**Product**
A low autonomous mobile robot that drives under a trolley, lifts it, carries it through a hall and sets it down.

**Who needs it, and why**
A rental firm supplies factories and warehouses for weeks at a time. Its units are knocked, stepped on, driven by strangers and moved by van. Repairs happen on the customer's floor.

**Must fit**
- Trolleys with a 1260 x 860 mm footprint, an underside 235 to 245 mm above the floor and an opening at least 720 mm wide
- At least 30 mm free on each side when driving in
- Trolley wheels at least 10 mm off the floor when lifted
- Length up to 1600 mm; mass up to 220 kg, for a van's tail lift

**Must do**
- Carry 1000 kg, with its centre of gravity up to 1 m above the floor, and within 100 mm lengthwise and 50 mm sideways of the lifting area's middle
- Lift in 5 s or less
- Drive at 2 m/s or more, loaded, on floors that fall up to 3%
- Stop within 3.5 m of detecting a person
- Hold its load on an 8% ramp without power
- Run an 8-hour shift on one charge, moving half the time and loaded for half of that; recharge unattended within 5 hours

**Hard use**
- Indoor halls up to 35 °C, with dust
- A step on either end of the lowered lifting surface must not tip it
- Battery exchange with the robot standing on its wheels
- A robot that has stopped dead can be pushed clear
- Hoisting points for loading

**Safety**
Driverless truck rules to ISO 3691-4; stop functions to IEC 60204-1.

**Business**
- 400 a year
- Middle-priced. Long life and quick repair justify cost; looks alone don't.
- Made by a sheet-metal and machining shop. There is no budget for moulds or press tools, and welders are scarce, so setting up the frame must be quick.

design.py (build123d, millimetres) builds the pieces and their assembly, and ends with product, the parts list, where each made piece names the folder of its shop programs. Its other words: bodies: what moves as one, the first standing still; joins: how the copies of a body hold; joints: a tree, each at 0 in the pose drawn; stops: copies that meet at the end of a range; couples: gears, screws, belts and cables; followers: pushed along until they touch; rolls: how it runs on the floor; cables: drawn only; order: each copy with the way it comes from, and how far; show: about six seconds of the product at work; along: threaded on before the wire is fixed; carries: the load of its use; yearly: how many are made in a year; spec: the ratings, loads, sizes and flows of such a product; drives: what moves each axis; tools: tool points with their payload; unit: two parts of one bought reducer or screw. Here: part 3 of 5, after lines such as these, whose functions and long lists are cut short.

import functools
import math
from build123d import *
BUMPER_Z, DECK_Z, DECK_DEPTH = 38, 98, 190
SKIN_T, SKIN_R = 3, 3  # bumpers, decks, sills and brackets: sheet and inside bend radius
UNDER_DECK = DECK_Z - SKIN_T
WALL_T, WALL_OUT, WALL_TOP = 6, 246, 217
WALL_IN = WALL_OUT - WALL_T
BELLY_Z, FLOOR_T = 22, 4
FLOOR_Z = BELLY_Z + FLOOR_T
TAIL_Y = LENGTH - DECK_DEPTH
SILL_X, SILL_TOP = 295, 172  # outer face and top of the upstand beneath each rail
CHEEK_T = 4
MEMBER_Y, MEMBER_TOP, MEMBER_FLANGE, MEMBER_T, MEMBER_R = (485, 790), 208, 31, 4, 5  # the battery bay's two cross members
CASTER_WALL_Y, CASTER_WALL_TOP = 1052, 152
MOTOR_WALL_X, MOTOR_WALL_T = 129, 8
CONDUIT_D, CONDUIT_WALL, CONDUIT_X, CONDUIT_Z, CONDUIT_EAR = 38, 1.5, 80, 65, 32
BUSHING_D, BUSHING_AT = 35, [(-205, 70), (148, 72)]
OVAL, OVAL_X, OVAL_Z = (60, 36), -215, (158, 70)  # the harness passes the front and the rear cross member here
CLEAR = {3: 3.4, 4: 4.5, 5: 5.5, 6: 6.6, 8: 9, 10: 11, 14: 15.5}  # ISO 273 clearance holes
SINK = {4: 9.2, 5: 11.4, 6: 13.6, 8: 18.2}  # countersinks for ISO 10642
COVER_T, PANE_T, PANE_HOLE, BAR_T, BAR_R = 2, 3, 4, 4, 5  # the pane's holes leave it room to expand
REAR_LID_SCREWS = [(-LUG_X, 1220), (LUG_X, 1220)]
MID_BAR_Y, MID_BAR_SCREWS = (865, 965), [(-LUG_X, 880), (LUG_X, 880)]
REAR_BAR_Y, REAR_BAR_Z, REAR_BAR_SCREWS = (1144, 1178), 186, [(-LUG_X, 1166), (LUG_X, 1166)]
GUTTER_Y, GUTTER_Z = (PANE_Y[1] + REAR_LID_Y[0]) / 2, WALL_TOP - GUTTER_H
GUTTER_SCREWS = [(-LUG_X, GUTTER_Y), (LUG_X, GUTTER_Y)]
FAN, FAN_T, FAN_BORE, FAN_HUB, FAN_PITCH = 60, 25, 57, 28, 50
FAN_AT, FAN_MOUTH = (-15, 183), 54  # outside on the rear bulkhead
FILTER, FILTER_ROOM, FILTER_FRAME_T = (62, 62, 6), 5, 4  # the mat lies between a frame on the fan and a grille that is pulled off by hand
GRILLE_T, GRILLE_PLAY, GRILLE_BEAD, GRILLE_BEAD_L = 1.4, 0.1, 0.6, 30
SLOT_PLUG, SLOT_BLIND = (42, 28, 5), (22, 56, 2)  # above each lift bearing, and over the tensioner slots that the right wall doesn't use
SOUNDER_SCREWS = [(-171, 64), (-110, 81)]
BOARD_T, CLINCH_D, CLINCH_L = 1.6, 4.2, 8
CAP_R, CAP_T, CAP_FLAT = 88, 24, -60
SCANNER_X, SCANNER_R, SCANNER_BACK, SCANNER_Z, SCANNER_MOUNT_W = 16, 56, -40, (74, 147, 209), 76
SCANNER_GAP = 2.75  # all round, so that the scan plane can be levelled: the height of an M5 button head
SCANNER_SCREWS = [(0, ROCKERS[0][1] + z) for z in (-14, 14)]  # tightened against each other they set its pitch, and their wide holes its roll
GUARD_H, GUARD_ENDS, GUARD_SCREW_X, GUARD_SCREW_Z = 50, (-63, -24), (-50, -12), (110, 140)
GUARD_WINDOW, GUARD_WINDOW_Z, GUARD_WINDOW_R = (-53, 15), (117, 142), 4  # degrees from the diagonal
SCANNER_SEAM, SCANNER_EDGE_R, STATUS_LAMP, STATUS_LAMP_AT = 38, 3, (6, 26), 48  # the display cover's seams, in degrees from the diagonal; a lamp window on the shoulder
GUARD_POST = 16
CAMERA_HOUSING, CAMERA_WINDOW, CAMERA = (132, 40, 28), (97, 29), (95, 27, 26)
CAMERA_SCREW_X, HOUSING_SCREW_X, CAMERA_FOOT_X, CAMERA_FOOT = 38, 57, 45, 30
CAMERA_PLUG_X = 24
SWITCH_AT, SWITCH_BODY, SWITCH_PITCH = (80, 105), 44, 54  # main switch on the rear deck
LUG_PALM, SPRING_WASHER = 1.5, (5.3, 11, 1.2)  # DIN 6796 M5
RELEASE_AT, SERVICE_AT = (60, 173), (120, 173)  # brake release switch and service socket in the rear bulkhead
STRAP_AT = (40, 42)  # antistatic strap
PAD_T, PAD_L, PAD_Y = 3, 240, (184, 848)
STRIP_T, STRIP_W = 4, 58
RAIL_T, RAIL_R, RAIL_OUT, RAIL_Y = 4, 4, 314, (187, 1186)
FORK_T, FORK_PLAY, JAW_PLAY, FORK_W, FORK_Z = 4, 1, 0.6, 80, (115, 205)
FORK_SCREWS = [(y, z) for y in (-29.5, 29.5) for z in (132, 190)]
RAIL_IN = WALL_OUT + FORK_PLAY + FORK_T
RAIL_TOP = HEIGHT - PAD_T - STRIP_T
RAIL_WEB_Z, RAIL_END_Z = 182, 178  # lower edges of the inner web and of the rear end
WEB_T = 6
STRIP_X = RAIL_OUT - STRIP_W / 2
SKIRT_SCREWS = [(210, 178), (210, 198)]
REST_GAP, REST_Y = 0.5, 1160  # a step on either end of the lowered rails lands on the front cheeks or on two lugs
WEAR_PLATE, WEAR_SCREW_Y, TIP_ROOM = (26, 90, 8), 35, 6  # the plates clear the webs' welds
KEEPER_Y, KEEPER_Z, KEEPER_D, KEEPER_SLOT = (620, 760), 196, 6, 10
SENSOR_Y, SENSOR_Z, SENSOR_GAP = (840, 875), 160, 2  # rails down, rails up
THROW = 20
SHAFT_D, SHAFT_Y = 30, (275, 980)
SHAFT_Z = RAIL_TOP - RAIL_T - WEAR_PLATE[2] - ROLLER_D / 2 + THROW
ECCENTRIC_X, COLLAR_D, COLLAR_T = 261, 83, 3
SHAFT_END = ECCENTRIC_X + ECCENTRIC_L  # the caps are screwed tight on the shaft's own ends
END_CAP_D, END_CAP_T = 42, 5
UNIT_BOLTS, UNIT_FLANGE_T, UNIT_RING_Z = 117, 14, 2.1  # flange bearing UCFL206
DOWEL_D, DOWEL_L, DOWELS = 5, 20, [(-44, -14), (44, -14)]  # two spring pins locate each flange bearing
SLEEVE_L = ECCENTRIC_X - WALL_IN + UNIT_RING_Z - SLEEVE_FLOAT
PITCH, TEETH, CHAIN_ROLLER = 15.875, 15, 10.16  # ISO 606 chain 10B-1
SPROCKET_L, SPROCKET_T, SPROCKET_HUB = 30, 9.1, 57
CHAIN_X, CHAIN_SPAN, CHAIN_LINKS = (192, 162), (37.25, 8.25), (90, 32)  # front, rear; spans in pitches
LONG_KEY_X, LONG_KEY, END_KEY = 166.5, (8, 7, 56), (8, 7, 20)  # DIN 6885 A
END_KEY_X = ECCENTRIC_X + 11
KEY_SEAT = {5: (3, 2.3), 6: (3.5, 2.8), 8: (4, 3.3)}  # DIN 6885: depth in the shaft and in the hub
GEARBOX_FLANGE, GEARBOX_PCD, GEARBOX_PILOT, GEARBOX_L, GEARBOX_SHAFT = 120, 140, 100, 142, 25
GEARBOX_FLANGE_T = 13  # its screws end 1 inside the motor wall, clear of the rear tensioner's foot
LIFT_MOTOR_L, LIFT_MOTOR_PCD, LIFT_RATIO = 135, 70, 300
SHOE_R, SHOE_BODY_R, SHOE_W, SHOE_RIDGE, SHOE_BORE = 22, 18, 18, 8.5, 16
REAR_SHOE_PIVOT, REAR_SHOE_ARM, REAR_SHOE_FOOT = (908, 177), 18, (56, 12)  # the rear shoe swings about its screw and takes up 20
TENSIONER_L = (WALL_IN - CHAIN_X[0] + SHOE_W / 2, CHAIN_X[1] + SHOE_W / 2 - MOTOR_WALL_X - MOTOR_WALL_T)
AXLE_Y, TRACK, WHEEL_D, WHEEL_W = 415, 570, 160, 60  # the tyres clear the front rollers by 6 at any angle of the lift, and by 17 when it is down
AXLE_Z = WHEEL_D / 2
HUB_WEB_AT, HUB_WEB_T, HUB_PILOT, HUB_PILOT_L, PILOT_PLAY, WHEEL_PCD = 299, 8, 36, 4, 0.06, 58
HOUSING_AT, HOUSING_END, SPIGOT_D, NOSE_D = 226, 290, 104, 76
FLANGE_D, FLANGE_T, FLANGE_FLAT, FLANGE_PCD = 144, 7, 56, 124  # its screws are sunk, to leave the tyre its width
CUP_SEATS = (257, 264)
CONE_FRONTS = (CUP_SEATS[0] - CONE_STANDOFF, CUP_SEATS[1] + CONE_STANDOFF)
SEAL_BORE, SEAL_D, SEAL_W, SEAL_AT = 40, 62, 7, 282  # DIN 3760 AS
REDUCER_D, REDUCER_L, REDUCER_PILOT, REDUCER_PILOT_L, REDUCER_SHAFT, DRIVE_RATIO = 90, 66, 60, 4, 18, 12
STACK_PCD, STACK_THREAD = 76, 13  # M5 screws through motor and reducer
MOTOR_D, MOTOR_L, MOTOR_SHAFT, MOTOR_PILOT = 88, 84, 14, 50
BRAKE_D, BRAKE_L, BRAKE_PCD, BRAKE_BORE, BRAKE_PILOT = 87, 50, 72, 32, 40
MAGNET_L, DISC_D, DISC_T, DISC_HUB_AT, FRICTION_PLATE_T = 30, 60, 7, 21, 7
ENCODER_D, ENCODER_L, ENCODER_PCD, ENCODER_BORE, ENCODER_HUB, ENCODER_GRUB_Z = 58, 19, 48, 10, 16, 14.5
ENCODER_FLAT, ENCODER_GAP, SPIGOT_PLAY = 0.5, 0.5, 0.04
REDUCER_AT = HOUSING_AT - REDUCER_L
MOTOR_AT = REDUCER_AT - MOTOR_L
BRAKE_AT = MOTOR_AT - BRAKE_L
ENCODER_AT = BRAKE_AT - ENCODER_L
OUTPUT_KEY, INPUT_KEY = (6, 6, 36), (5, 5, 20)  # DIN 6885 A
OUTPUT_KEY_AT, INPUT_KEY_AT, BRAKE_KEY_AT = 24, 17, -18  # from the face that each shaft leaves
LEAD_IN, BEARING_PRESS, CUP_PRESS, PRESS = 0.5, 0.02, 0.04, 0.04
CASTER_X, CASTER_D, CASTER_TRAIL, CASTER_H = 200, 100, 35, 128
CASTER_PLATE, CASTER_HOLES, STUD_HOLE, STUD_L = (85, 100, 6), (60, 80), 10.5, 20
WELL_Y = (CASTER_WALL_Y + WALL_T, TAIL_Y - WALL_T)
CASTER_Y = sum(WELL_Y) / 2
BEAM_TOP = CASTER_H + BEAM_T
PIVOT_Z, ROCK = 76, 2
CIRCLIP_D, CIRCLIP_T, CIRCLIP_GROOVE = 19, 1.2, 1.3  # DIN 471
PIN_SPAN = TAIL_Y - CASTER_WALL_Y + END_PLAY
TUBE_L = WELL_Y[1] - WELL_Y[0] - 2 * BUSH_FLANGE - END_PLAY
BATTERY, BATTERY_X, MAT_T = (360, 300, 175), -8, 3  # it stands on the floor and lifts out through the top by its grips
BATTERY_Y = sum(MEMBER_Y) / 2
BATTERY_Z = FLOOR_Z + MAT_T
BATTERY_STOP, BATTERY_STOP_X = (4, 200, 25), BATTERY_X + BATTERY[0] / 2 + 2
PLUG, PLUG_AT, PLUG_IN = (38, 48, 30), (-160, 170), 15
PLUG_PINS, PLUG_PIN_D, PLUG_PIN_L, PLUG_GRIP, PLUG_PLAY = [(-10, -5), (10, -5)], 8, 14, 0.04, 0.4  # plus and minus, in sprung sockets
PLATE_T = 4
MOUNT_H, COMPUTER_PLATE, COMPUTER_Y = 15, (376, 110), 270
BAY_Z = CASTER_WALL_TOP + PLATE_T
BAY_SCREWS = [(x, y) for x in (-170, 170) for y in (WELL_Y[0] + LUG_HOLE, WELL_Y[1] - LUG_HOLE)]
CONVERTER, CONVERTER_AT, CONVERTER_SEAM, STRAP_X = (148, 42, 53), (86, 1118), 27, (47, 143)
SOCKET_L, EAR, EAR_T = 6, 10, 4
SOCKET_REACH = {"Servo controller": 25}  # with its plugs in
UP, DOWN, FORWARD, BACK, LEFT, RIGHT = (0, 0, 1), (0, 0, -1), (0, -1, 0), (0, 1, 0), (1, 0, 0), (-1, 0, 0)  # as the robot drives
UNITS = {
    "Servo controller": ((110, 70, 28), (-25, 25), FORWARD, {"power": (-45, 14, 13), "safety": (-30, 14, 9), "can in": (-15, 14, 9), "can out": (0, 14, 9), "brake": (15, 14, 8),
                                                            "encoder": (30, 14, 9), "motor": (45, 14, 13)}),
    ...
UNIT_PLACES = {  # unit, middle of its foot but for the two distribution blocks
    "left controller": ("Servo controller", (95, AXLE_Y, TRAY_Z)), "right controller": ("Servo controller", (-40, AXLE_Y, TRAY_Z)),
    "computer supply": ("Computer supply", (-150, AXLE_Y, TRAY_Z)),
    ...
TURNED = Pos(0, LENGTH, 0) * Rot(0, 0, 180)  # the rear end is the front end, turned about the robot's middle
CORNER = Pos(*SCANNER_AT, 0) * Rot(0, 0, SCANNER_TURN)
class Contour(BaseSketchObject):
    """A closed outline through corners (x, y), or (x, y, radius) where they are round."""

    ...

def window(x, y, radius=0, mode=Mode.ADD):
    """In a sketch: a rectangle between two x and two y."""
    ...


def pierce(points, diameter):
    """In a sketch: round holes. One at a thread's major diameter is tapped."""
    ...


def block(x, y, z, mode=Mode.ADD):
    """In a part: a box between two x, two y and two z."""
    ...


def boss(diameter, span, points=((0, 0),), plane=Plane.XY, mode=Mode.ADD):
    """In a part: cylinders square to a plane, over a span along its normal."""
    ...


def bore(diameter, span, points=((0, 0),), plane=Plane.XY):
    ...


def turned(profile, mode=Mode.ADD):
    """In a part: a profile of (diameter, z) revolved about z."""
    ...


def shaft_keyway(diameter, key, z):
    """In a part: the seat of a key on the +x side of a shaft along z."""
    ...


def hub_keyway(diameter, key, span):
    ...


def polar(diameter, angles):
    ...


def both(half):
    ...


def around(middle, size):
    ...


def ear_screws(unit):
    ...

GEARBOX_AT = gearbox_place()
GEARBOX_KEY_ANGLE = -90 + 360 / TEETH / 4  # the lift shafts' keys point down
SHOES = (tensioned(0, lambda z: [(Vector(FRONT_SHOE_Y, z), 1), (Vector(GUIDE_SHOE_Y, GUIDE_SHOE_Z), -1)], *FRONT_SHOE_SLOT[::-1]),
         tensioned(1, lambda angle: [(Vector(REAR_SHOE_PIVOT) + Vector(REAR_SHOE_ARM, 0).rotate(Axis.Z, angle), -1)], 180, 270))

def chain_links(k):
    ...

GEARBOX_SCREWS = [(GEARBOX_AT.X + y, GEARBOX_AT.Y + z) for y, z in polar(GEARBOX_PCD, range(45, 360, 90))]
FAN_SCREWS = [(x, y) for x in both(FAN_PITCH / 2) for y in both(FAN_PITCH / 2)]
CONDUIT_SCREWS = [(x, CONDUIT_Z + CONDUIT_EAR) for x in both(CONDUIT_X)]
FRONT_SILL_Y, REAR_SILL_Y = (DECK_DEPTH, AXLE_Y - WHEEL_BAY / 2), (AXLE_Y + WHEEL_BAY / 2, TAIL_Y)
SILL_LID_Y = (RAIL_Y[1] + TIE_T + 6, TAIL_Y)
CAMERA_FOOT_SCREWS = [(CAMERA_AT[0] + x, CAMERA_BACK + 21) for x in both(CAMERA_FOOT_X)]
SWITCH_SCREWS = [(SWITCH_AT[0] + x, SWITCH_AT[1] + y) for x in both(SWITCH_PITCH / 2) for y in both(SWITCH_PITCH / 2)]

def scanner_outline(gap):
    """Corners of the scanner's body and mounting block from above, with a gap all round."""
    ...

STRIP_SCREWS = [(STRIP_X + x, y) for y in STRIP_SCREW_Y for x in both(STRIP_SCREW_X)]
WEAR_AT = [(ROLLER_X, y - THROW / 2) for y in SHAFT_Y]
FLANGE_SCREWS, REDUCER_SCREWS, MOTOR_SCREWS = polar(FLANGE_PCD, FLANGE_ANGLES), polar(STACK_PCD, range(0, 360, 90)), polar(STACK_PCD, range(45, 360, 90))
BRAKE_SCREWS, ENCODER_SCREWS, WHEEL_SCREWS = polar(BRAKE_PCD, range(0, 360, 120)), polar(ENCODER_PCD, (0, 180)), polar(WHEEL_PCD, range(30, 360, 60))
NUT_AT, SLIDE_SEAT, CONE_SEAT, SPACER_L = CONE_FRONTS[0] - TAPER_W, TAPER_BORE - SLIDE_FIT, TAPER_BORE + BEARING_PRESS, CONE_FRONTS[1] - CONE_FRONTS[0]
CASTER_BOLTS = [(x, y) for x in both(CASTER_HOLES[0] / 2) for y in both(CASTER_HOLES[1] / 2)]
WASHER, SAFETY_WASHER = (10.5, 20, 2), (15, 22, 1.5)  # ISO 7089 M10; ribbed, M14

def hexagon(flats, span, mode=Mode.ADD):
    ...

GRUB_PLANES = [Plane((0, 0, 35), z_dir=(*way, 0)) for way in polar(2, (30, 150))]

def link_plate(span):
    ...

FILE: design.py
def make_chain(k):
    ends = [(x, 0) for x in both(PITCH / 2)]
    with BuildPart() as inner:
        link_plate((-6.64, -4.83))
        link_plate((4.83, 6.64))
        boss(CHAIN_ROLLER, both(4.83), ends)
        bore(5.3, both(10), ends)
    with BuildPart() as outer:
        link_plate((-8.3, -6.7))
        link_plate((6.7, 8.3))
        boss(5.08, both(9.8), ends)
    return Part(Compound([(inner, outer)[n % 2].part.solid().moved(place) for n, place in enumerate(chain_links(k))]).wrapped)


# ================================================================ motors, gearboxes, brakes and encoders
FACING = Plane(origin=(0, 0, 0), x_dir=(-1, 0, 0), z_dir=BACK)  # its x and y are a part's -x and z
MOTOR_SOCKET, ENCODER_SOCKETS = (0, 28), [(-10, 8), (10, 8)]
BRAKE_SOCKETS, BRAKE_FLAT, BRAKE_SOCKET_AT = {"controller": (-8, 15), "release": (8, 15)}, 40, 50
LIFT_MOTOR_SOCKETS = {"motor": (-47, 13), "brake": (-87, 8), "encoder": (-117, 9)}


def make_reducer_case():
    with BuildPart() as case:
        turned([(MOTOR_PILOT, 0), (REDUCER_D - 2, 0), (REDUCER_D, 1), (REDUCER_D, REDUCER_L - 1), (REDUCER_D - 2, REDUCER_L), (REDUCER_PILOT - 0.04, REDUCER_L),
                (REDUCER_PILOT - 0.04, REDUCER_L + 3),
                (REDUCER_SHAFT + 0.1, REDUCER_L + 3), (REDUCER_SHAFT + 0.1, 60.1), (56.1, 60.1), (56.1, 34.9), (26.1, 34.9), (26.1, 3.9), (22, 3.9), (22, 3), (MOTOR_PILOT, 3)])
        bore(CLEAR[5], (0, REDUCER_L), REDUCER_SCREWS)
        bore(9.5, (0, 6), REDUCER_SCREWS)
        bore(5, (0, STACK_THREAD), MOTOR_SCREWS)
    return case.part


def make_gearbox_input(length):
    with BuildPart() as hub:
        turned([(MOTOR_SHAFT, 4), (26, 4), (26, length), (0, length), (0, 31), (MOTOR_SHAFT, 31)])
        hub_keyway(MOTOR_SHAFT, INPUT_KEY, (4, 31))
    return hub.part


def make_reducer_output():
    end = REDUCER_L + 44
    with BuildPart() as carrier:
        turned([(0, 35), (56, 35), (56, 60), (REDUCER_SHAFT, 60), (REDUCER_SHAFT, end - 1), (REDUCER_SHAFT - 2, end), (0, end)])
        shaft_keyway(REDUCER_SHAFT, OUTPUT_KEY, REDUCER_L + OUTPUT_KEY_AT)
    return carrier.part


def make_wheel_motor_case():
    pilot, rear_pilot = MOTOR_PILOT - SPIGOT_PLAY, BRAKE_PILOT - SPIGOT_PLAY  # for the gearbox and for the brake
    with BuildPart() as case:
        turned([(MOTOR_SHAFT + 0.1, -2.5), (rear_pilot, -2.5), (rear_pilot, 0), (MOTOR_D, 0), (MOTOR_D, 14), (MOTOR_D - 2, 14), (MOTOR_D - 2, MOTOR_L - 12), (MOTOR_D, MOTOR_L - 12),
                (MOTOR_D, MOTOR_L), (pilot, MOTOR_L), (pilot, MOTOR_L + 2.5), (MOTOR_SHAFT + 0.1, MOTOR_L + 2.5), (MOTOR_SHAFT + 0.1, 70.1), (46.6, 70.1), (46.6, 13.9),
                (MOTOR_SHAFT + 0.1, 13.9)])
        block(both(20), (36, MOTOR_D), around(MOTOR_SOCKET[1], 24), Mode.SUBTRACT)
        boss(15, (36, 43), [MOTOR_SOCKET], FACING)
        bore(CLEAR[5], (0, MOTOR_L), MOTOR_SCREWS)
        bore(9.5, (0, 14), MOTOR_SCREWS)
        bore(5, (0, STACK_THREAD), BRAKE_SCREWS)
    return case.part


def make_wheel_motor_rotor():
    tail, step, end = -BRAKE_L - ENCODER_L + 2, DISC_HUB_AT - BRAKE_L - 2, MOTOR_L + 30
    with BuildPart() as rotor:
        turned([(0, tail), (ENCODER_BORE - 1, tail), (ENCODER_BORE, tail + LEAD_IN), (ENCODER_BORE, step), (MOTOR_SHAFT - 2, step), (MOTOR_SHAFT, step + 1), (MOTOR_SHAFT, 14),
                (46, 14), (46, 70), (MOTOR_SHAFT, 70), (MOTOR_SHAFT, end - 1), (MOTOR_SHAFT - 2, end), (0, end)])
        shaft_keyway(MOTOR_SHAFT, INPUT_KEY, MOTOR_L + INPUT_KEY_AT)
        shaft_keyway(MOTOR_SHAFT, INPUT_KEY, BRAKE_KEY_AT)
        block(both(ENCODER_BORE), (-ENCODER_BORE, ENCODER_FLAT - ENCODER_BORE / 2), (tail, -BRAKE_L), Mode.SUBTRACT)  # flat for the encoder's set screw
    return rotor.part


FRICTION_FACE = BRAKE_L - FRICTION_PLATE_T


def make_brake_body():
    """Magnet, armature and spacer sleeves, released."""
    armature = FRICTION_FACE - DISC_T - 0.2
    with BuildPart() as body:
        boss(BRAKE_D, (0, MAGNET_L))
        boss(BRAKE_D - 3, (MAGNET_L, armature))
        boss(9, (armature, FRICTION_FACE), BRAKE_SCREWS)
        block(both(BRAKE_D), (BRAKE_FLAT, BRAKE_D), around(MAGNET_L / 2, 14), Mode.SUBTRACT)
        boss(8, (BRAKE_FLAT, BRAKE_SOCKET_AT), BRAKE_SOCKETS.values(), FACING)
        bore(BRAKE_BORE, (0, FRICTION_FACE))
        bore(CLEAR[5], (0, FRICTION_FACE), BRAKE_SCREWS)
        bore(3, (0, 9), ENCODER_SCREWS)
    return body.part


def make_brake_disc():
    near, far = FRICTION_FACE - DISC_T - 0.1, FRICTION_FACE - 0.1
    with BuildPart() as disc:
        turned([(MOTOR_SHAFT, DISC_HUB_AT), (26, DISC_HUB_AT), (26, near), (DISC_D, near), (DISC_D, far), (MOTOR_SHAFT, far)])
        hub_keyway(MOTOR_SHAFT, INPUT_KEY, (DISC_HUB_AT, far))
    return disc.part


def make_brake_friction_plate():
    """The disc's ground steel counter face; the motor's rear pilot centres it."""
    with BuildPart() as plate:
        boss(BRAKE_D, (FRICTION_FACE, BRAKE_L))
        bore(BRAKE_PILOT, (FRICTION_FACE, BRAKE_L))
        bore(CLEAR[5], (FRICTION_FACE, BRAKE_L), BRAKE_SCREWS)
    return plate.part


ENCODER_GRUB = Plane((0, 0, ENCODER_GRUB_Z), z_dir=FORWARD)


def make_encoder_case():
    pilot, hub, disc = BRAKE_BORE - SPIGOT_PLAY, ENCODER_HUB + 2 * ENCODER_GAP, 36 + 2 * ENCODER_GAP  # its pilot sits in the brake's bore
    with BuildPart() as case:
        turned([(0, 0), (ENCODER_D - 2, 0), (ENCODER_D, 1), (ENCODER_D, ENCODER_L), (pilot, ENCODER_L), (pilot, ENCODER_L + 2), (pilot - 1, ENCODER_L + 2.5),
                (hub, ENCODER_L + 2.5), (hub, 10 + ENCODER_GAP), (disc, 10 + ENCODER_GAP), (disc, 7 - ENCODER_GAP), (hub, 7 - ENCODER_GAP), (hub, 1.5), (0, 1.5)])
        boss(9, (22, 35), ENCODER_SOCKETS, FACING)
        bore(CLEAR[3], (0, ENCODER_L), ENCODER_SCREWS)
        bore(4, (0, ENCODER_D), plane=ENCODER_GRUB)
    return case.part


def make_encoder_hub():
    with BuildPart() as hub:
        turned([(ENCODER_BORE, 2), (ENCODER_HUB, 2), (ENCODER_HUB, 7), (36, 7), (36, 10), (ENCODER_HUB, 10), (ENCODER_HUB, ENCODER_L + 6), (ENCODER_BORE, ENCODER_L + 6)])
        bore(3, (0, ENCODER_HUB), plane=ENCODER_GRUB)
    return hub.part


LIFT_MOTOR_SCREWS = polar(LIFT_MOTOR_PCD, range(45, 360, 90))


def make_lift_gearbox_case():
    """z = 0 is its motor face."""
    with BuildPart() as case:
        with BuildSketch():
            RectangleRounded(62, 62, 6)
        extrude(amount=22)
        turned([(0, 22), (105, 22), (115, 27), (115, GEARBOX_L - GEARBOX_FLANGE_T), (0, GEARBOX_L - GEARBOX_FLANGE_T)])
        with BuildSketch(Plane.XY.offset(GEARBOX_L)):
            RectangleRounded(GEARBOX_FLANGE, GEARBOX_FLANGE, 11)
            pierce(polar(GEARBOX_PCD, range(45, 360, 90)), CLEAR[8])
        extrude(amount=-GEARBOX_FLANGE_T)
        boss(GEARBOX_PILOT, (GEARBOX_L, GEARBOX_L + 4))
        turned([(0, 0), (MOTOR_PILOT, 0), (MOTOR_PILOT, 3), (22, 3), (22, 3.9), (26.1, 3.9), (26.1, 79.9), (76.1, 79.9), (76.1, 125.1), (GEARBOX_SHAFT + 0.1, 125.1),
                (GEARBOX_SHAFT + 0.1, GEARBOX_L + 4), (0, GEARBOX_L + 4)], Mode.SUBTRACT)
        bore(5, (0, 15), LIFT_MOTOR_SCREWS)
    return case.part


LIFT_MOTOR_X = MOTOR_WALL_X - GEARBOX_L

def make_lift_gearbox_output():
    end = CHAIN_X[0] + 6 - LIFT_MOTOR_X
    with BuildPart() as carrier:
        turned([(0, 80), (76, 80), (76, 125), (GEARBOX_SHAFT, 125), (GEARBOX_SHAFT, end - 1), (GEARBOX_SHAFT - 2, end), (0, end)])
        shaft_keyway(GEARBOX_SHAFT, LONG_KEY, LONG_KEY_X - LIFT_MOTOR_X)
    return carrier.part


def make_lift_motor_case():
    """With brake and encoder; z = 0 is its flange's face, and +y is up."""
    with BuildPart() as case:
        with BuildSketch():
            RectangleRounded(60, 60, 4)
            pierce(LIFT_MOTOR_SCREWS, CLEAR[5])
        extrude(amount=-8)
        with BuildSketch(Plane.XY.offset(-8)):
            Rectangle(60, 60)
            with GridLocations(60, 60, 2, 2):
                RectangleRounded(22, 22, 5, mode=Mode.SUBTRACT)
        extrude(amount=8 - LIFT_MOTOR_L)
        boss(MOTOR_PILOT - 0.04, (0, 2.5))
        for z, d in LIFT_MOTOR_SOCKETS.values():
            boss(d, (30, 30 + SOCKET_L), [(0, z)], FACING)
        turned([(0, 3), (MOTOR_SHAFT + 0.1, 3), (MOTOR_SHAFT + 0.1, -11.9), (32.6, -11.9), (32.6, -66.1), (MOTOR_SHAFT + 0.1, -66.1), (MOTOR_SHAFT + 0.1, -121), (0, -121)],
               Mode.SUBTRACT)
    return case.part


def make_lift_motor_rotor():
    with BuildPart() as rotor:
        turned([(0, -120), (MOTOR_SHAFT, -120), (MOTOR_SHAFT, -66), (32, -66), (32, -12), (MOTOR_SHAFT, -12), (MOTOR_SHAFT, 29), (MOTOR_SHAFT - 2, 30), (0, 30)])
        shaft_keyway(MOTOR_SHAFT, INPUT_KEY, INPUT_KEY_AT)
    return rotor.part


# ================================================================ casters; they stand on z = 0 and trail toward +y
def make_caster_plate():
    under = CASTER_H - CASTER_PLATE[2]
    with BuildPart() as plate:
        with BuildSketch(Plane.XY.offset(under)):
            RectangleRounded(*CASTER_PLATE[:2], 8)
            pierce(CASTER_BOLTS, CLEAR[10])
        extrude(amount=CASTER_PLATE[2])
        turned([(66, under), (66, 112), (30.1, 112), (30.1, 115.95), (50.1, 115.95), (50.1, under)])
    return plate.part


def make_caster_fork():
    axle = [(CASTER_TRAIL, CASTER_D / 2)]
    with BuildPart() as fork:
        turned([(0, 104), (64, 104), (68, 107), (68, 111.95), (30, 111.95), (30, 116), (50, 116), (50, 121.95), (0, 121.95)])
        with BuildSketch(Plane.YZ):
            Contour((-28, 105), (CASTER_TRAIL - 14, 28, 14), (CASTER_TRAIL + 26, 34, 18), (30, 105))
            pierce(axle, 25.1)
        extrude(amount=7.9, both=True)
    return fork.part


def make_caster_wheels():
    half = [(0, 33), (28, 33), (28, 28), (76, 28), (80, 34), (CASTER_D - 6, 34), (CASTER_D, 31), (CASTER_D, 11), (CASTER_D - 6, 8), (25, 8)]
    with BuildPart() as wheels:
        turned(half + [(d, -z) for d, z in half[::-1]])
    return wheels.part


# ================================================================ electrical units
def make_unit(unit):
    (length, width, height), _, face, sockets = UNITS[unit]
    reach = SOCKET_REACH.get(unit, SOCKET_L)
    with BuildPart() as case:
        with BuildSketch():
            RectangleRounded(length, width, 2)
        extrude(amount=height)
        chamfer(case.edges().group_by(Axis.Z)[-1], 1)
        with BuildSketch():
            RectangleRounded(length + 2 * EAR, width, 2)
            pierce(ear_screws(unit), CLEAR[4])
        extrude(amount=EAR_T)
        if unit == "Computer":  # cooling fins
            with Locations((0, -14, height)), GridLocations(8, 1, 15, 1):
                Box(5, width - 26, 24, mode=Mode.SUBTRACT)
        for a, b, d in sockets.values():
            boss(d, *(((height, height + reach), [(a, b)], Plane.XY) if face == UP else ((width / 2, width / 2 + reach), [(a, b)], Plane.XZ)))
    return case.part


CONVERTER_SOCKETS = {"plus": (-11, 17), "minus": (9, 17), "out": (29, 17)}


def make_converter():
    with BuildPart() as case:
        with BuildSketch():
            Rectangle(*CONVERTER[:2])
        extrude(amount=CONVERTER[2])
        fillet(case.edges().filter_by(Axis.X).group_by(Axis.Z)[-1], 3)
        block(around(CONVERTER_SEAM, 1), both(CONVERTER[1]), (CONVERTER[2] - 1, CONVERTER[2]), Mode.SUBTRACT)
        boss(10, (CONVERTER[1] / 2, CONVERTER[1] / 2 + SOCKET_L), CONVERTER_SOCKETS.values(), Plane.XZ)
        bore(4, (CONVERTER[2] - 8, CONVERTER[2]), [(x - CONVERTER_AT[0], 0) for x in STRAP_X])
    return case.part


def make_battery():
    length, width, height = BATTERY
    with BuildPart() as pack:
        with BuildSketch():
            RectangleRounded(length, width, 8)
        extrude(amount=height)
        with Locations((0, 0, height)), GridLocations(length - 50, 1, 2, 1):  # grips
            Box(22, 110, 30, mode=Mode.SUBTRACT)
        x, y, z = PLUG_AT[0] - BATTERY_X, width / 2 - PLUG_IN, PLUG_AT[1] - BATTERY_Z
        block(around(x, PLUG[0] + PLUG_PLAY), (y, width), around(z, PLUG[2] + PLUG_PLAY), Mode.SUBTRACT)
        bore(PLUG_PIN_D - PLUG_GRIP, (-y, PLUG_PIN_L + 1 - y), [(x + a, z + b) for a, b in PLUG_PINS], Plane.XZ)
    return pack.part


PLUG_SOCKETS = {"plus": (-10, -5, 13), "minus": (10, -5, 13), "can": (0, 10, 8)}


def make_battery_plug():
    with BuildPart() as plug:
        block(both(PLUG[0] / 2), (0, PLUG[1]), both(PLUG[2] / 2))
        boss(PLUG_PIN_D, (0, PLUG_PIN_L), PLUG_PINS, Plane.XZ)
        for x, z, d in PLUG_SOCKETS.values():
            boss(d, (-PLUG[1] - SOCKET_L, -PLUG[1]), [(x, z)], Plane.XZ)
    return plug.part


SCANNER_SOCKETS, SCANNER_EARTH, SOCKET_THREAD = [(-2, 82), (-22, 82)], (22, 82), 10  # safety and network, M12 x 1, on its back under the deck
SCANNER_PLUG_D, SCANNER_PLUG_L, SCANNER_PLUG_THREAD = 15, 45, 8
SCANNER_FACE, SCANNER_THREAD = CAP_FLAT + SCANNER_GAP, 12  # of its mounting block


def make_scanner():
    low, shoulder, top = SCANNER_Z
    with BuildPart() as scanner:
        with BuildSketch(Plane.XY.offset(low)):
            Contour(*scanner_outline(0))
        extrude(amount=shoulder - low)
        fillet(scanner.edges().group_by(Axis.Z)[-1].filter_by(lambda e: e.center().X > SCANNER_BACK + 1), SCANNER_EDGE_R)
        with BuildSketch(Plane.XZ.shift_origin((SCANNER_X, 0, 0))):  # the optics cover
            with BuildLine():
                ThreePointArc((26, shoulder + 3), (42, shoulder + 20), (50, top - 10))
                Polyline((50, top - 10), (52, top - 10), (52, top), (0, top), (0, shoulder), (50, shoulder), (47, shoulder + 3), (26, shoulder + 3))
            make_face()
        revolve(axis=Axis((SCANNER_X, 0, 0), UP))
        block((SCANNER_X + SCANNER_R - 3, CAP_R), both(25), (GUARD_WINDOW_Z[0] - 2, GUARD_WINDOW_Z[1]), Mode.SUBTRACT)  # display
        block(around(SCANNER_X + STATUS_LAMP_AT, STATUS_LAMP[0]), both(STATUS_LAMP[1] / 2), (shoulder - 1, shoulder + 3), Mode.SUBTRACT)
        bore(1.5, (low, shoulder), [(SCANNER_X + x, y) for x, y in polar(2 * SCANNER_R, both(SCANNER_SEAM))])
        block((CAP_FLAT, SCANNER_BACK), both(SCANNER_MOUNT_W / 2), (low, UNDER_DECK), Mode.SUBTRACT)
        boss(12, (SCANNER_BACK - SOCKET_THREAD, SCANNER_BACK), SCANNER_SOCKETS, Plane.YZ)
        boss(8, (SCANNER_BACK - SOCKET_L, SCANNER_BACK), [SCANNER_EARTH], Plane.YZ)
        bore(5, (SCANNER_FACE, SCANNER_FACE + SCANNER_THREAD), SCANNER_SCREWS, Plane.YZ)
    return scanner.part


def make_scanner_plug():
    with BuildPart() as plug:
        turned([(12, 0), (SCANNER_PLUG_D, 0), (SCANNER_PLUG_D, 30), (9, SCANNER_PLUG_L), (0, SCANNER_PLUG_L), (0, SCANNER_PLUG_THREAD), (12, SCANNER_PLUG_THREAD)])
    return plug.part


def make_camera():
    with BuildPart() as camera:
        with BuildSketch():
            RectangleRounded(*CAMERA[:2], 5)
        extrude(amount=CAMERA[2])
        bore(6.5, (CAMERA[2] - 1, CAMERA[2]), [(x, 0) for x in (-36, -12, -4, 20, 35)])  # lenses and projector
        bore(3, (0, 7), [(x, 0) for x in both(CAMERA_SCREW_X)])
        boss(10, (-SOCKET_L, 0), [(CAMERA_PLUG_X, 0)])
    return camera.part


def make_stop_body():
    with BuildPart() as body:
        turned([(0, -22), (15, -22), (15, -12), (16, -12), (16, 0), (22, 0), (26, 7), (26, 11), (12.1, 11), (12.1, -1), (0, -1)])
    return body.part


def make_stop_head():
    with BuildPart() as head:
        turned([(0, 3), (12, 3), (12, 15), (26.6, 15), (26.6, 7), (29, 7), (29, 18.5), (26, 20), (0, 20.5)])
    return head.part


def make_button_body():
    with BuildPart() as body:
        turned([(0, -34), (20, -34), (20, -14), (22, -14), (22, 0), (30, 0), (30, 3), (28.5, 4), (25.2, 4), (25.2, 1), (16.1, 1), (16.1, -8), (0, -8)])
    return body.part


def make_button_plunger():
    with BuildPart() as plunger:
        turned([(0, -6), (16, -6), (16, 3), (25, 3), (25, 4.5), (20, 5), (0, 5.3)])
    return plunger.part


PANEL_DEPTH = 34
RELEASE_TURN = 45  # against its spring
RELEASE_LEADS = {"safe output": (-4, 4), "left": (4, -4), "right": (-4, -4)}
SERVICE_LEADS = {"plus": (4, -3), "minus": (-4, -3), "24 V": (0, 4)}


def make_release_switch_body():
    with BuildPart() as body:
        turned([(0, -PANEL_DEPTH), (20, -PANEL_DEPTH), (20, -14), (22, -14), (22, 0), (30, 0), (30, 8), (28, 9), (23.1, 9), (23.1, 2), (12.1, 2), (12.1, -8), (0, -8)])
    return body.part


def make_release_switch_handle():
    with BuildPart() as handle:
        turned([(0, -7.9), (12, -7.9), (12, 2.1), (23, 2.1), (23, 11), (0, 11)])
        with BuildSketch(Plane.XY.offset(11)):
            SlotOverall(26, 7)
        extrude(amount=12)
    return handle.part


def make_service_socket():
    """With its cap screwed on."""
    with BuildPart() as outlet:
        turned([(0, -PANEL_DEPTH), (20, -PANEL_DEPTH), (20, -14), (22, -14), (22, 0), (30, 0), (30, 3), (22, 3), (22, 5), (27, 5), (27, 17), (25, 18), (0, 18)])
    return outlet.part


def make_fan_frame():
    """It blows toward -z."""
    with BuildPart() as frame:
        with BuildSketch():
            RectangleRounded(FAN, FAN, 4)
            Circle(FAN_BORE / 2, mode=Mode.SUBTRACT)
            pierce(FAN_SCREWS, CLEAR[4])
        extrude(amount=FAN_T)
        with BuildSketch():  # the motor's base on its struts
            Circle(FAN_HUB / 2)
            Rectangle(FAN, 4)
            Rectangle(4, FAN)
        extrude(amount=3)
    return frame.part


def make_fan_rotor():
    with BuildPart() as rotor:
        boss(FAN_HUB, (3.1, FAN_T - 1))
        with Locations(*[Rot(0, 0, 360 * k / 7) * Pos(19.5, 0, 14) * Rot(45, 0, 0) for k in range(7)]):  # flat blades
            Box(15, 16, 1.2)
    return rotor.part


def make_filter_frame():
    with BuildPart() as frame:
        with BuildSketch():
            RectangleRounded(*FILTER[:2], 4)
            Circle(FAN_BORE / 2, mode=Mode.SUBTRACT)
            for d in (38, 18):  # guard rings on four spokes
                Circle(d / 2)
                Circle(d / 2 - GRILLE_T, mode=Mode.SUBTRACT)
            Rectangle(FAN, GRILLE_T)
            Rectangle(GRILLE_T, FAN)
        extrude(amount=FILTER_FRAME_T)
        with Locations(*[(x, y, FILTER_FRAME_T) for x, y in FAN_SCREWS]):
            CounterSinkHole(CLEAR[4] / 2, SINK[4] / 2, counter_sink_angle=90)
    return frame.part


def make_filter_grille():
    """Two beads snap behind the filter's frame, whose back lies at z = 0."""
    inner, face, rim = FILTER[0] / 2 + GRILLE_PLAY, FILTER_FRAME_T + FILTER_ROOM, -2
    with BuildPart() as grille:
        with BuildSketch(Plane.XY.offset(rim)):
            RectangleRounded(2 * (inner + GRILLE_T), 2 * (inner + GRILLE_T), 4 + GRILLE_T)
        extrude(amount=face + GRILLE_T - rim)
        with BuildSketch(Plane.XY.offset(rim)):
            RectangleRounded(2 * inner, 2 * inner, 4)
        extrude(amount=face - rim, mode=Mode.SUBTRACT)
        with BuildSketch(Plane.XY.offset(face)):
            with GridLocations(14.5, 14.5, 4, 4):
                RectangleRounded(13, 13, 1)
        extrude(amount=GRILLE_T, mode=Mode.SUBTRACT)
        with BuildSketch(Plane.XZ):
            for side in both(1):
                Contour((side * inner, 0), (side * (inner - GRILLE_BEAD), -GRILLE_BEAD / 2), (side * inner, rim))
        extrude(amount=GRILLE_BEAD_L / 2, both=True)
    return grille.part


def make_cone_antenna():
    with BuildPart() as antenna:
        turned([(0, -12), (12, -12), (12, 0), (40, 0), (46, 6), (46, 7), (33, 9), (16, 34), (13, 35), (0, 35)])
    return antenna.part


def make_rod_antenna():
    with BuildPart() as antenna:
        turned([(0, -12), (12, -12), (12, 0), (20, 0), (20, 10), (13, 18), (11, 113), (7, 116), (0, 116)])
    return antenna.part


SOUNDER_EARS, SOUNDER_SOCKET = [(x, 0) for x in both(math.dist(*SOUNDER_SCREWS) / 2)], (0, 13)


def make_sounder():
    with BuildPart() as sounder:
        with BuildSketch():
            SlotCenterToCenter(2 * SOUNDER_EARS[1][0], 10)
            pierce(SOUNDER_EARS, 3)
        extrude(amount=-7)
        turned([(0, 0), (40, 0), (40, -20), (36, -22), (8, -22), (8, -18), (0, -18)])
        boss(8, (-24, -22), [SOUNDER_SOCKET])
    return sounder.part


SWITCH_SOCKETS = [(x, -28) for x in both(13)]  # booted studs for 16 mm2 lugs


def make_main_switch_body():
    with BuildPart() as body:
        with BuildSketch():
            RectangleRounded(SWITCH_PITCH + 10, SWITCH_PITCH + 10, 5)
            pierce([(x - SWITCH_AT[0], y - SWITCH_AT[1]) for x, y in SWITCH_SCREWS], CLEAR[4])
        extrude(amount=5)
        with BuildSketch():
            RectangleRounded(SWITCH_BODY, SWITCH_BODY, 6)
        extrude(amount=-42)
        block(both(SWITCH_BODY), (SWITCH_BODY / 2 - SOCKET_L, SWITCH_BODY), (-42, -16), Mode.SUBTRACT)
        boss(13, (0, SWITCH_BODY / 2), SWITCH_SOCKETS, FACING)
        bore(12.1, (-10, 5))
    return body.part


def make_main_switch_knob():
    with BuildPart() as knob:
        turned([(0, -10), (12, -10), (12, 5.1), (36, 5.1), (34, 13), (0, 13)])
        with BuildSketch(Plane.XY.offset(12)):
            SlotOverall(48, 11)
        extrude(amount=15)
    return knob.part


PROXIMITY_L = 45


def make_proximity_switch():
    with BuildPart() as switch:
        turned([(0, 0), (11, 0), (12, -0.5), (12, 10 - PROXIMITY_L), (10, 10 - PROXIMITY_L), (10, -PROXIMITY_L), (0, -PROXIMITY_L)])
    return switch.part


def make_blanking_plug():
    with BuildPart() as plug:
        turned([(0, 3), (16, 3), (17, 2), (17, 0), (12, 0), (12, 0.5 - WALL_T), (11, -WALL_T), (0, -WALL_T)])
        hexagon(6, (-2, 3), Mode.SUBTRACT)
    return plug.part


def make_cable_bushing():
    with BuildPart() as bushing:
        turned([(31, 2), (39, 2), (39, 0), (BUSHING_D + PRESS, 0), (BUSHING_D + PRESS, -6), (BUSHING_D - 1, -8), (31, -8)])
    return bushing.part


def make_oval_bushing():
    length, width = OVAL
    with BuildPart() as bushing:
        with BuildSketch():
            SlotOverall(length + 4, width + 4, rotation=90)
        extrude(amount=2)
        with BuildSketch():
            SlotOverall(length + PRESS, width + PRESS, rotation=90)
        extrude(amount=-6)
        with BuildSketch():
            SlotOverall(length - 3, width - 3, rotation=90)
        extrude(amount=6, both=True, mode=Mode.SUBTRACT)
    return bushing.part


SADDLE_BASE = 2


def make_tie_saddle():
    with BuildPart() as saddle:
        with BuildSketch():
            RectangleRounded(22, 14, 3)
            pierce([(0, 0)], CLEAR[4])
        extrude(amount=7)
        block(both(11), both(3), (SADDLE_BASE, 5), Mode.SUBTRACT)
        bore(8.2, (SADDLE_BASE, 7))
    return saddle.part


def make_rubber_mount():
    with BuildPart() as mount:
        turned([(0, -FLOOR_T), (4, -FLOOR_T), (4, 0), (15, 0), (15, MOUNT_H), (4, MOUNT_H), (4, MOUNT_H - 7), (0, MOUNT_H - 7)])
    return mount.part


def make_cable_lug():
    with BuildPart() as lug:
        with BuildSketch():
            Contour((-5.5, -6, 5.5), (5.5, -6, 5.5), (5.5, 14), (-5.5, 14))
            pierce([(0, 0)], CLEAR[5])
        extrude(amount=LUG_PALM)
        block(both(4), (10, 15), (0, 7))
        boss(9, (10, 25), [(0, 7)], FACING)
    return lug.part


TERMINAL_T, TERMINAL_END, TERMINAL_BARREL_Z = 0.8, 20, 3


def make_ring_terminal():
    with BuildPart() as terminal:
        with BuildSketch():
            Contour((-4.5, -4.5, 4.5), (4.5, -4.5, 4.5), (4.5, 4), (2, 11), (-2, 11), (-4.5, 4))
            pierce([(0, 0)], 5.3)
        extrude(amount=TERMINAL_T)
        boss(5.6, (9, TERMINAL_END), [(0, TERMINAL_BARREL_Z)], FACING)
    return terminal.part


def make_antistatic_strap():
    with BuildPart() as strap:
        with BuildSketch(Plane.XZ):
            window(both(10), (0.5 - STRAP_AT[1], 9), 3)
            pierce([(0, 0)], CLEAR[5])
        extrude(amount=-3)
    return strap.part


# ================================================================ where the copies sit
def at(point, z_dir=UP, x_dir=None):
    return Plane(origin=point, x_dir=x_dir, z_dir=z_dir).location


def on_top(points, z, way=UP):
    return [at((x, y, z), way, LEFT) for x, y in points]


def on_face(points, y, way):
    return [at((x, y, z), way, LEFT) for x, z in points]


def on_side(points, x, way):
    return [at((x, y, z), way, BACK) for y, z in points]


def each(frames, places):
    return [frame * place for frame in frames for place in places]


def both_sides(y, z=0, x=0):
    return [Pos(x, y, z), Pos(-x, y, z) * Rot(0, 0, 180)]


def both_walls(points, x, outward=True):
    return on_side(points, x, LEFT if outward else RIGHT) + on_side(points, -x, RIGHT if outward else LEFT)


def key_at(diameter, key, z):
    return Pos(diameter / 2 - KEY_SEAT[key[0]][0], 0, z) * Rot(0, 90, 0)


def set_screws_at(diameter):
    """In a sprocket: one bears on the key and one on the shaft."""
    key_top = diameter / 2 - KEY_SEAT[LONG_KEY[0]][0] + LONG_KEY[1]
    return [at((key_top + 10, 0, SPROCKET_L / 2), LEFT), at((0, diameter / 2 + 10, SPROCKET_L / 2), BACK)]


HERE, FLIP = Location(), Rot(180, 0, 0)
ENDS = [HERE, TURNED]
CORNERS = each(ENDS, [CORNER])
SETS = {}  # name of a set of copies: piece, body, places


def add_sets(body, prefix="", frames=(HERE,), **sets):
    for name, (piece, places) in sets.items():
        SETS[prefix + name] = (piece, body, each(frames, places))


add_sets(
    "frame",
    floor=("Floor plate", [Pos(0, 0, BELLY_Z)]),
    left_wall=("Side wall", [Pos(WALL_IN, 0, 0)]),
    right_wall=("Side wall", [Pos(-WALL_OUT, 0, 0)]),
    front_bulkhead=("Front bulkhead", [Pos(0, DECK_DEPTH, 0)]),
    rear_bulkhead=("Rear bulkhead", [Pos(0, WELL_Y[1], 0)]),
    caster_wall=("Caster wall", [Pos(0, CASTER_WALL_Y, 0)]),
    front_member=("Front cross member", [Pos(0, MEMBER_Y[0], 0)]),
    rear_member=("Rear cross member", [Pos(0, MEMBER_Y[1], 0)]),
    motor_wall=("Motor wall", [Pos(MOTOR_WALL_X, 0, 0)]),
    battery_stop=("Battery stop", [Pos(BATTERY_STOP_X, BATTERY_Y, FLOOR_Z)]),
    conduits=("Conduit", on_face([(x, CONDUIT_Z) for x in both(CONDUIT_X)], CASTER_WALL_Y - SKIN_T, BACK)),
    conduit_flanges=("Conduit flange", [Pos(x, CASTER_WALL_Y, CONDUIT_Z) for x in both(CONDUIT_X)]),
    conduit_screws=("Button screw M5x8", on_face(CONDUIT_SCREWS, CASTER_WALL_Y - SKIN_T, FORWARD)),
    conduit_bushings=("Cable bushing", [place for y, way in ((CASTER_WALL_Y - SKIN_T, FORWARD), (TAIL_Y, BACK)) for place in on_face([(x, CONDUIT_Z) for x in both(CONDUIT_X)],
        y, way)]),
    wall_lugs=("Lug", [place for screws, z in ((MID_BAR_SCREWS, WALL_TOP - BAR_T), (REAR_BAR_SCREWS, WALL_TOP - BAR_T),
                                               (GUTTER_SCREWS, GUTTER_Z), (REAR_LID_SCREWS, WALL_TOP)) for place in both_sides(screws[0][1], z, -WALL_IN)]),
    rest_lugs=("Lug", both_sides(REST_Y, RAIL_WEB_Z - REST_GAP, WALL_OUT)),
    bay_lugs=("Lug", [at((x, WELL_Y[y > CASTER_Y], CASTER_WALL_TOP), UP, FORWARD if y > CASTER_Y else BACK) for x, y in BAY_SCREWS]),
    front_cheeks=("Front cheek", both_sides(DECK_DEPTH + CHEEK_T / 2)),
    cheeks=("Cheek", [place for y in (REAR_SILL_Y[0] + CHEEK_T / 2, TAIL_Y - CHEEK_T / 2) for place in both_sides(y)]),
    front_sills=("Front sill", both_sides(sum(FRONT_SILL_Y) / 2)),
    rear_sills=("Rear sill", both_sides(sum(REAR_SILL_Y) / 2)),
    sill_lids=("Sill lid", both_sides(sum(SILL_LID_Y) / 2, SILL_TOP)),
    bumpers=("Bumper", ENDS),
    front_deck=("Front deck", [Pos(0, 0, UNDER_DECK)]),
    rear_deck=("Rear deck", [TURNED * Pos(0, 0, UNDER_DECK)]),
    camera_nuts=("Clinch nut M5", on_top(CAMERA_FOOT_SCREWS, UNDER_DECK, DOWN)),
    switch_nuts=("Clinch nut M4", each([TURNED], on_top(SWITCH_SCREWS, UNDER_DECK, DOWN))),
    scanner_brackets=("Scanner bracket", CORNERS),
    scanner_ribs=("Scanner rib", CORNERS),
    guard_posts=("Guard post", each(CORNERS, [Pos(x, side * (CAP_R - SKIN_T - GUARD_POST / 2), DECK_Z) for x, side in zip(GUARD_SCREW_X, both(1))])),
)

# ---------------------------------------------------------------- casters
PIVOT = at((0, CASTER_Y, PIVOT_Z), BACK, LEFT)
CASTERS = {"left": Pos(CASTER_X, CASTER_Y, 0), "right": Pos(-CASTER_X, CASTER_Y, 0)}
add_sets(
    "frame",
    pivot_pin=("Pivot pin", [PIVOT]),
    circlips=("Circlip", [PIVOT * end * Pos(0, 0, PIN_SPAN / 2 + (CIRCLIP_GROOVE - CIRCLIP_T) / 2) for end in (HERE, FLIP)]),
    strap=("Antistatic strap", [Pos(STRAP_AT[0], WELL_Y[0], STRAP_AT[1])]),
    strap_screw=("Button screw M5x8", on_face([STRAP_AT], WELL_Y[0] + 3, BACK)),
)
add_sets(
    "caster beam",
    beam=("Caster beam", [Pos(0, CASTER_Y, PIVOT_Z)]),
    pivot_tube=("Pivot tube", [PIVOT]),
    pivot_bushes=("Pivot bush", [PIVOT * end * Pos(0, 0, TUBE_L / 2) for end in (HERE, FLIP)]),
    caster_plates=("Caster plate", CASTERS.values()),
    caster_studs=("Caster stud", each(CASTERS.values(), on_top(CASTER_BOLTS, BEAM_TOP))),
    caster_nuts=("Nut M10", each(CASTERS.values(), on_top(CASTER_BOLTS, CASTER_H - CASTER_PLATE[2], DOWN))),
)
for side, caster in CASTERS.items():
    add_sets(f"{side} swivel", f"{side}_", [caster], fork=("Caster fork", [HERE]))
    add_sets(f"{side} caster wheel", f"{side}_", [caster], caster_wheels=("Caster wheels", [at((0, CASTER_TRAIL, CASTER_D / 2), LEFT, UP)]))

# ---------------------------------------------------------------- wheel drives
SIDES = {"left": LEFT, "right": RIGHT}
AXLES = {side: at((0, AXLE_Y, AXLE_Z), way, UP) for side, way in SIDES.items()}
STACKS = {"left": AXLES["left"], "right": AXLES["right"] * Rot(0, 0, 180)}  # all sockets face forward
CUPS, CONES = [[Pos(0, 0, inner) * FLIP, Pos(0, 0, outer)] for inner, outer in (CUP_SEATS, CONE_FRONTS)]
for side in SIDES:
    add_sets(
        "frame", f"{side}_", [AXLES[side]],
        housing=("Axle housing", [HERE]),
        housing_screws=("Countersunk screw M6x16", on_top(FLANGE_SCREWS, WALL_OUT + FLANGE_T)),
        cups=("Taper bearing cup", CUPS),
        seal=("Shaft seal", [Pos(0, 0, SEAL_AT)]),
    )
    add_sets(
        "frame", f"{side}_", [STACKS[side]],
        reducer=("Wheel gearbox case", [Pos(0, 0, REDUCER_AT)]),
        reducer_screws=("Cap screw M5x70", on_top(REDUCER_SCREWS, REDUCER_AT + 6, DOWN)),
        motor=("Wheel motor stator", [Pos(0, 0, MOTOR_AT)]),
        motor_screws=("Cap screw M5x80", on_top(MOTOR_SCREWS, MOTOR_AT + 14, DOWN)),
        brake=("Brake magnet", [Pos(0, 0, BRAKE_AT)]),
        friction_plate=("Brake friction plate", [Pos(0, 0, BRAKE_AT)]),
        brake_screws=("Cap screw M5x60", on_top(BRAKE_SCREWS, BRAKE_AT, DOWN)),
        encoder=("Encoder case", [Pos(0, 0, ENCODER_AT)]),
        encoder_screws=("Cap screw M3x25", on_top(ENCODER_SCREWS, ENCODER_AT, DOWN)),
    )
    add_sets(
        f"{side} wheel", f"{side}_", [AXLES[side]],
        wheel_shaft=("Wheel shaft", [HERE]),
        inner_cone=("Taper bearing cone", CONES[:1]),
        outer_cone=("Taper bearing cone", CONES[1:]),
        spacer=("Bearing spacer", [Pos(0, 0, CONE_FRONTS[0])]),
        lock_nut=("Bearing lock nut", [Pos(0, 0, NUT_AT) * FLIP]),
        carrier=("Wheel gearbox output", [Pos(0, 0, REDUCER_AT)]),
        output_key=("Key 6x6x36", [key_at(REDUCER_SHAFT, OUTPUT_KEY, HOUSING_AT + OUTPUT_KEY_AT)]),
        hub=("Wheel hub", [HERE]),
        tyre=("Tyre", [HERE]),
        band=("Tyre band", [HERE]),
        wheel_screws=("Cap screw M8x16", on_top(WHEEL_SCREWS, HUB_WEB_AT + HUB_WEB_T)),
    )
    add_sets(
        f"{side} rotor", f"{side}_", [STACKS[side]],
        rotor=("Wheel motor rotor", [Pos(0, 0, MOTOR_AT)]),
        sun=("Wheel gearbox input", [Pos(0, 0, REDUCER_AT)]),
        input_key=("Key 5x5x20", [key_at(MOTOR_SHAFT, INPUT_KEY, REDUCER_AT + INPUT_KEY_AT)]),
        brake_key=("Key 5x5x20", [key_at(MOTOR_SHAFT, INPUT_KEY, MOTOR_AT + BRAKE_KEY_AT)]),
        brake_disc=("Brake disc", [Pos(0, 0, BRAKE_AT)]),
        encoder_hub=("Encoder disc", [Pos(0, 0, ENCODER_AT)]),
        encoder_grub=("Set screw M3x3", [Pos(0, 0, ENCODER_AT) * ENCODER_GRUB.location * Pos(0, 0, ENCODER_HUB / 2 - ENCODER_FLAT)]),
    )

# ---------------------------------------------------------------- lift drive
GEARBOX = at((LIFT_MOTOR_X, GEARBOX_AT.X, GEARBOX_AT.Y), LEFT, BACK)
GEARBOX_KEY_WAY = (0, *polar(2, [GEARBOX_KEY_ANGLE])[0])
DRIVE_SPROCKETS = [at((x, GEARBOX_AT.X, GEARBOX_AT.Y), RIGHT, GEARBOX_KEY_WAY) for x in CHAIN_X]
FRONT_SHOES, REAR_SHOE = [(centre.X, centre.Y) for centre, _ in SHOES[0]], SHOES[1][0][0]
FRONT_POSTS = on_side(FRONT_SHOES, WALL_IN, RIGHT)
REAR_POST = at((MOTOR_WALL_X + MOTOR_WALL_T, REAR_SHOE.X, REAR_SHOE.Y), LEFT, (0, REAR_SHOE_PIVOT[0] - REAR_SHOE.X, REAR_SHOE_PIVOT[1] - REAR_SHOE.Y))

add_sets(
    "frame",
    gearbox=("Lift gearbox case", [GEARBOX]),
    gearbox_screws=("Cap screw M8x20", on_side(GEARBOX_SCREWS, MOTOR_WALL_X - GEARBOX_FLANGE_T, RIGHT)),
    lift_motor=("Lift motor stator", [GEARBOX]),
    lift_motor_screws=("Cap screw M5x20", each([GEARBOX], on_top(LIFT_MOTOR_SCREWS, -8, DOWN))),
    front_posts=("Front tensioner post", FRONT_POSTS),
    rear_post=("Rear tensioner post", [REAR_POST]),
    front_shoes=("Chain shoe", each(FRONT_POSTS, [Pos(0, 0, TENSIONER_L[0] - SHOE_W)])),
    rear_shoe=("Chain shoe", [REAR_POST * Pos(0, 0, TENSIONER_L[1] - SHOE_W)]),
    tensioner_washers=("Washer M10", on_side(FRONT_SHOES, WALL_OUT, LEFT) + on_side([REAR_SHOE_PIVOT], MOTOR_WALL_X, RIGHT)),
    front_post_screws=("Button screw M10x25", on_side(FRONT_SHOES, WALL_OUT + WASHER[2], LEFT)),
    rear_post_screw=("Cap screw M10x20", on_side([REAR_SHOE_PIVOT], MOTOR_WALL_X - WASHER[2], RIGHT)),
    keepers=("Button screw M6x20", both_walls([(y, KEEPER_Z) for y in KEEPER_Y], WALL_IN, outward=False)),
    lift_switches=("Proximity switch", on_side([(y, SENSOR_Z) for y in SENSOR_Y], SENSOR_GAP - RAIL_IN, RIGHT)),
    lift_switch_nuts=("Thin nut M12x1", on_side([(y, SENSOR_Z) for y in SENSOR_Y], -WALL_IN, LEFT)),
    blanking_plugs=("Blanking plug", on_side([(y, SENSOR_Z) for y in SENSOR_Y], WALL_IN, RIGHT)),  # the two side walls are alike, and only the right one has switches
)
add_sets(
    "lift rotor", frames=[GEARBOX],
    lift_rotor=("Lift motor rotor", [HERE]),
    lift_sun=("Lift gearbox input", [HERE]),
    lift_input_key=("Key 5x5x20", [key_at(MOTOR_SHAFT, INPUT_KEY, INPUT_KEY_AT)]),
)
GEARBOX_OUTPUT = GEARBOX * Rot(0, 0, GEARBOX_KEY_ANGLE)
add_sets(
    "gearbox output",
    lift_carrier=("Lift gearbox output", [GEARBOX_OUTPUT]),
    lift_output_key=("Key 8x7x56", [GEARBOX_OUTPUT * key_at(GEARBOX_SHAFT, LONG_KEY, LONG_KEY_X - LIFT_MOTOR_X)]),
    drive_sprockets=("Drive sprocket", DRIVE_SPROCKETS),
    drive_set_screws=("Set screw M6x10", each(DRIVE_SPROCKETS, set_screws_at(GEARBOX_SHAFT))),
)
LIFT_SHAFTS = {"front": 0, "rear": 1}
for end, k in LIFT_SHAFTS.items():
    shaft = at((0, SHAFT_Y[k], SHAFT_Z), LEFT, DOWN)
    tips = [shaft, shaft * FLIP]
    units = [at((WALL_IN, SHAFT_Y[k], SHAFT_Z), RIGHT, FORWARD), at((-WALL_IN, SHAFT_Y[k], SHAFT_Z), LEFT, BACK)]
    bolts = [(x, 0) for x in both(UNIT_BOLTS / 2)]
    sprocket = at((CHAIN_X[k], SHAFT_Y[k], SHAFT_Z), RIGHT, DOWN)
    rollers = each(tips, [Pos(THROW, 0, ECCENTRIC_X + COLLAR_T)])
    add_sets(
        "frame", f"{end}_",
        units=("Flange bearing housing", units),
        unit_washers=("Safety washer", each(units, on_top(bolts, UNIT_FLANGE_T))),
        unit_screws=("Cap screw M14x35", each(units, on_top(bolts, UNIT_FLANGE_T + SAFETY_WASHER[2]))),
        unit_nuts=("Nut M14", each(units, on_top(bolts, -WALL_T, DOWN))),
        dowels=("Spring pin", each(units, on_top(DOWELS, UNIT_FLANGE_T))),
        slot_plugs=("Slot plug", both_walls([(SHAFT_Y[k], WALL_TOP - SLOT_PLUG[1] / 2)], WALL_IN)),
        chain=(f"{end.title()} chain", [Plane.YZ.offset(CHAIN_X[k]).location]),
    )
    add_sets(
        f"{end} shaft", f"{end}_",
        shaft=("Lift shaft", [shaft]),
        long_key=("Key 8x7x56", [shaft * key_at(SHAFT_D, LONG_KEY, LONG_KEY_X)]),
        end_keys=("Key 8x7x20", each(tips, [key_at(SHAFT_D, END_KEY, END_KEY_X)])),
        sprocket=("Shaft sprocket", [sprocket]),
        set_screws=("Set screw M6x10", each([sprocket], set_screws_at(SHAFT_D))),
        unit_rings=("Flange bearing inner ring", units),
        grub_screws=("Set screw M6x6", each(units, [plane.location * Pos(0, 0, SHAFT_D / 2 + 6) for plane in GRUB_PLANES])),
        sleeves=("Guide sleeve", each(tips, [Pos(0, 0, ECCENTRIC_X - SLEEVE_L)])),
        eccentrics=("Eccentric", each(tips, [Pos(THROW, 0, ECCENTRIC_X)])),
        roller_rings=("Roller inner ring", rollers),
        end_caps=("End cap", each(tips, [Pos(0, 0, SHAFT_END)])),
        end_screws=("Countersunk screw M8x25", each(tips, [Pos(0, 0, SHAFT_END + END_CAP_T)])),
    )
    for side, roller in zip(SIDES, rollers):
        add_sets(f"{end} {side} roller", f"{end}_{side}_", roller=("Roller outer ring", [roller]))

# ---------------------------------------------------------------- rails
WEAR_PLATES = [Pos(side * x, y, RAIL_TOP - RAIL_T - WEAR_PLATE[2]) for x, y in WEAR_AT for side in (1, -1)]
FORKS = [place for y in SHAFT_Y for place in both_sides(y, 0, RAIL_IN - FORK_T)]
add_sets(
    "rails",
    left_rail=("Left rail", [HERE]),
    right_rail=("Right rail", [HERE]),
    rail_webs=("Rail web", [Pos(side * (RAIL_IN + WEB_T / 2), 0, 0) for side in (1, -1)]),
    front_tie=("Front tie", [Pos(0, RAIL_Y[0], 0)]),
    rear_tie=("Rear tie", [Pos(0, RAIL_Y[1], 0)]),
    strips=("Top strip", [Pos(side * STRIP_X, 0, RAIL_TOP) for side in (1, -1)]),
    strip_screws=("Countersunk screw M4x8", on_top([(side * x, y) for side in (1, -1) for x, y in STRIP_SCREWS], RAIL_TOP + STRIP_T)),
    pads=("Grip pad", [Pos(side * STRIP_X, y + PAD_L / 2, RAIL_TOP + STRIP_T) for y in PAD_Y for side in (1, -1)]),
    wear_plates=("Wear plate", WEAR_PLATES),
    wear_screws=("Button screw M4x12", each(WEAR_PLATES, on_top([(0, y) for y in both(WEAR_SCREW_Y)], 0, DOWN))),
    guide_forks=("Guide fork", FORKS),
    fork_screws=("Countersunk screw M4x8", each(FORKS, on_side(FORK_SCREWS, 0, RIGHT))),
    skirt_screws=("Button screw M5x6", both_walls(SKIRT_SCREWS, RAIL_OUT)),
)

# ---------------------------------------------------------------- battery and electrics
for name, (unit, place) in UNIT_PLACES.items():
    add_sets("frame", frames=[Pos(*place)], **{name: (unit, [HERE]), f"{name} screws": ("Cap screw M4x8", on_top(ear_screws(unit), EAR_T))})
INTERFACE_Z = BAY_Z - PLATE_T + CLINCH_L
CLAMPS = [Pos(0, MEMBER_Y[0], MEMBER_TOP), Pos(0, MEMBER_Y[1], MEMBER_TOP) * Rot(0, 0, 180)]
FAN_FRAME, RELEASE = on_face([FAN_AT, RELEASE_AT], TAIL_Y, BACK)
FILTER_FRAME = FAN_FRAME * Pos(0, 0, FAN_T)
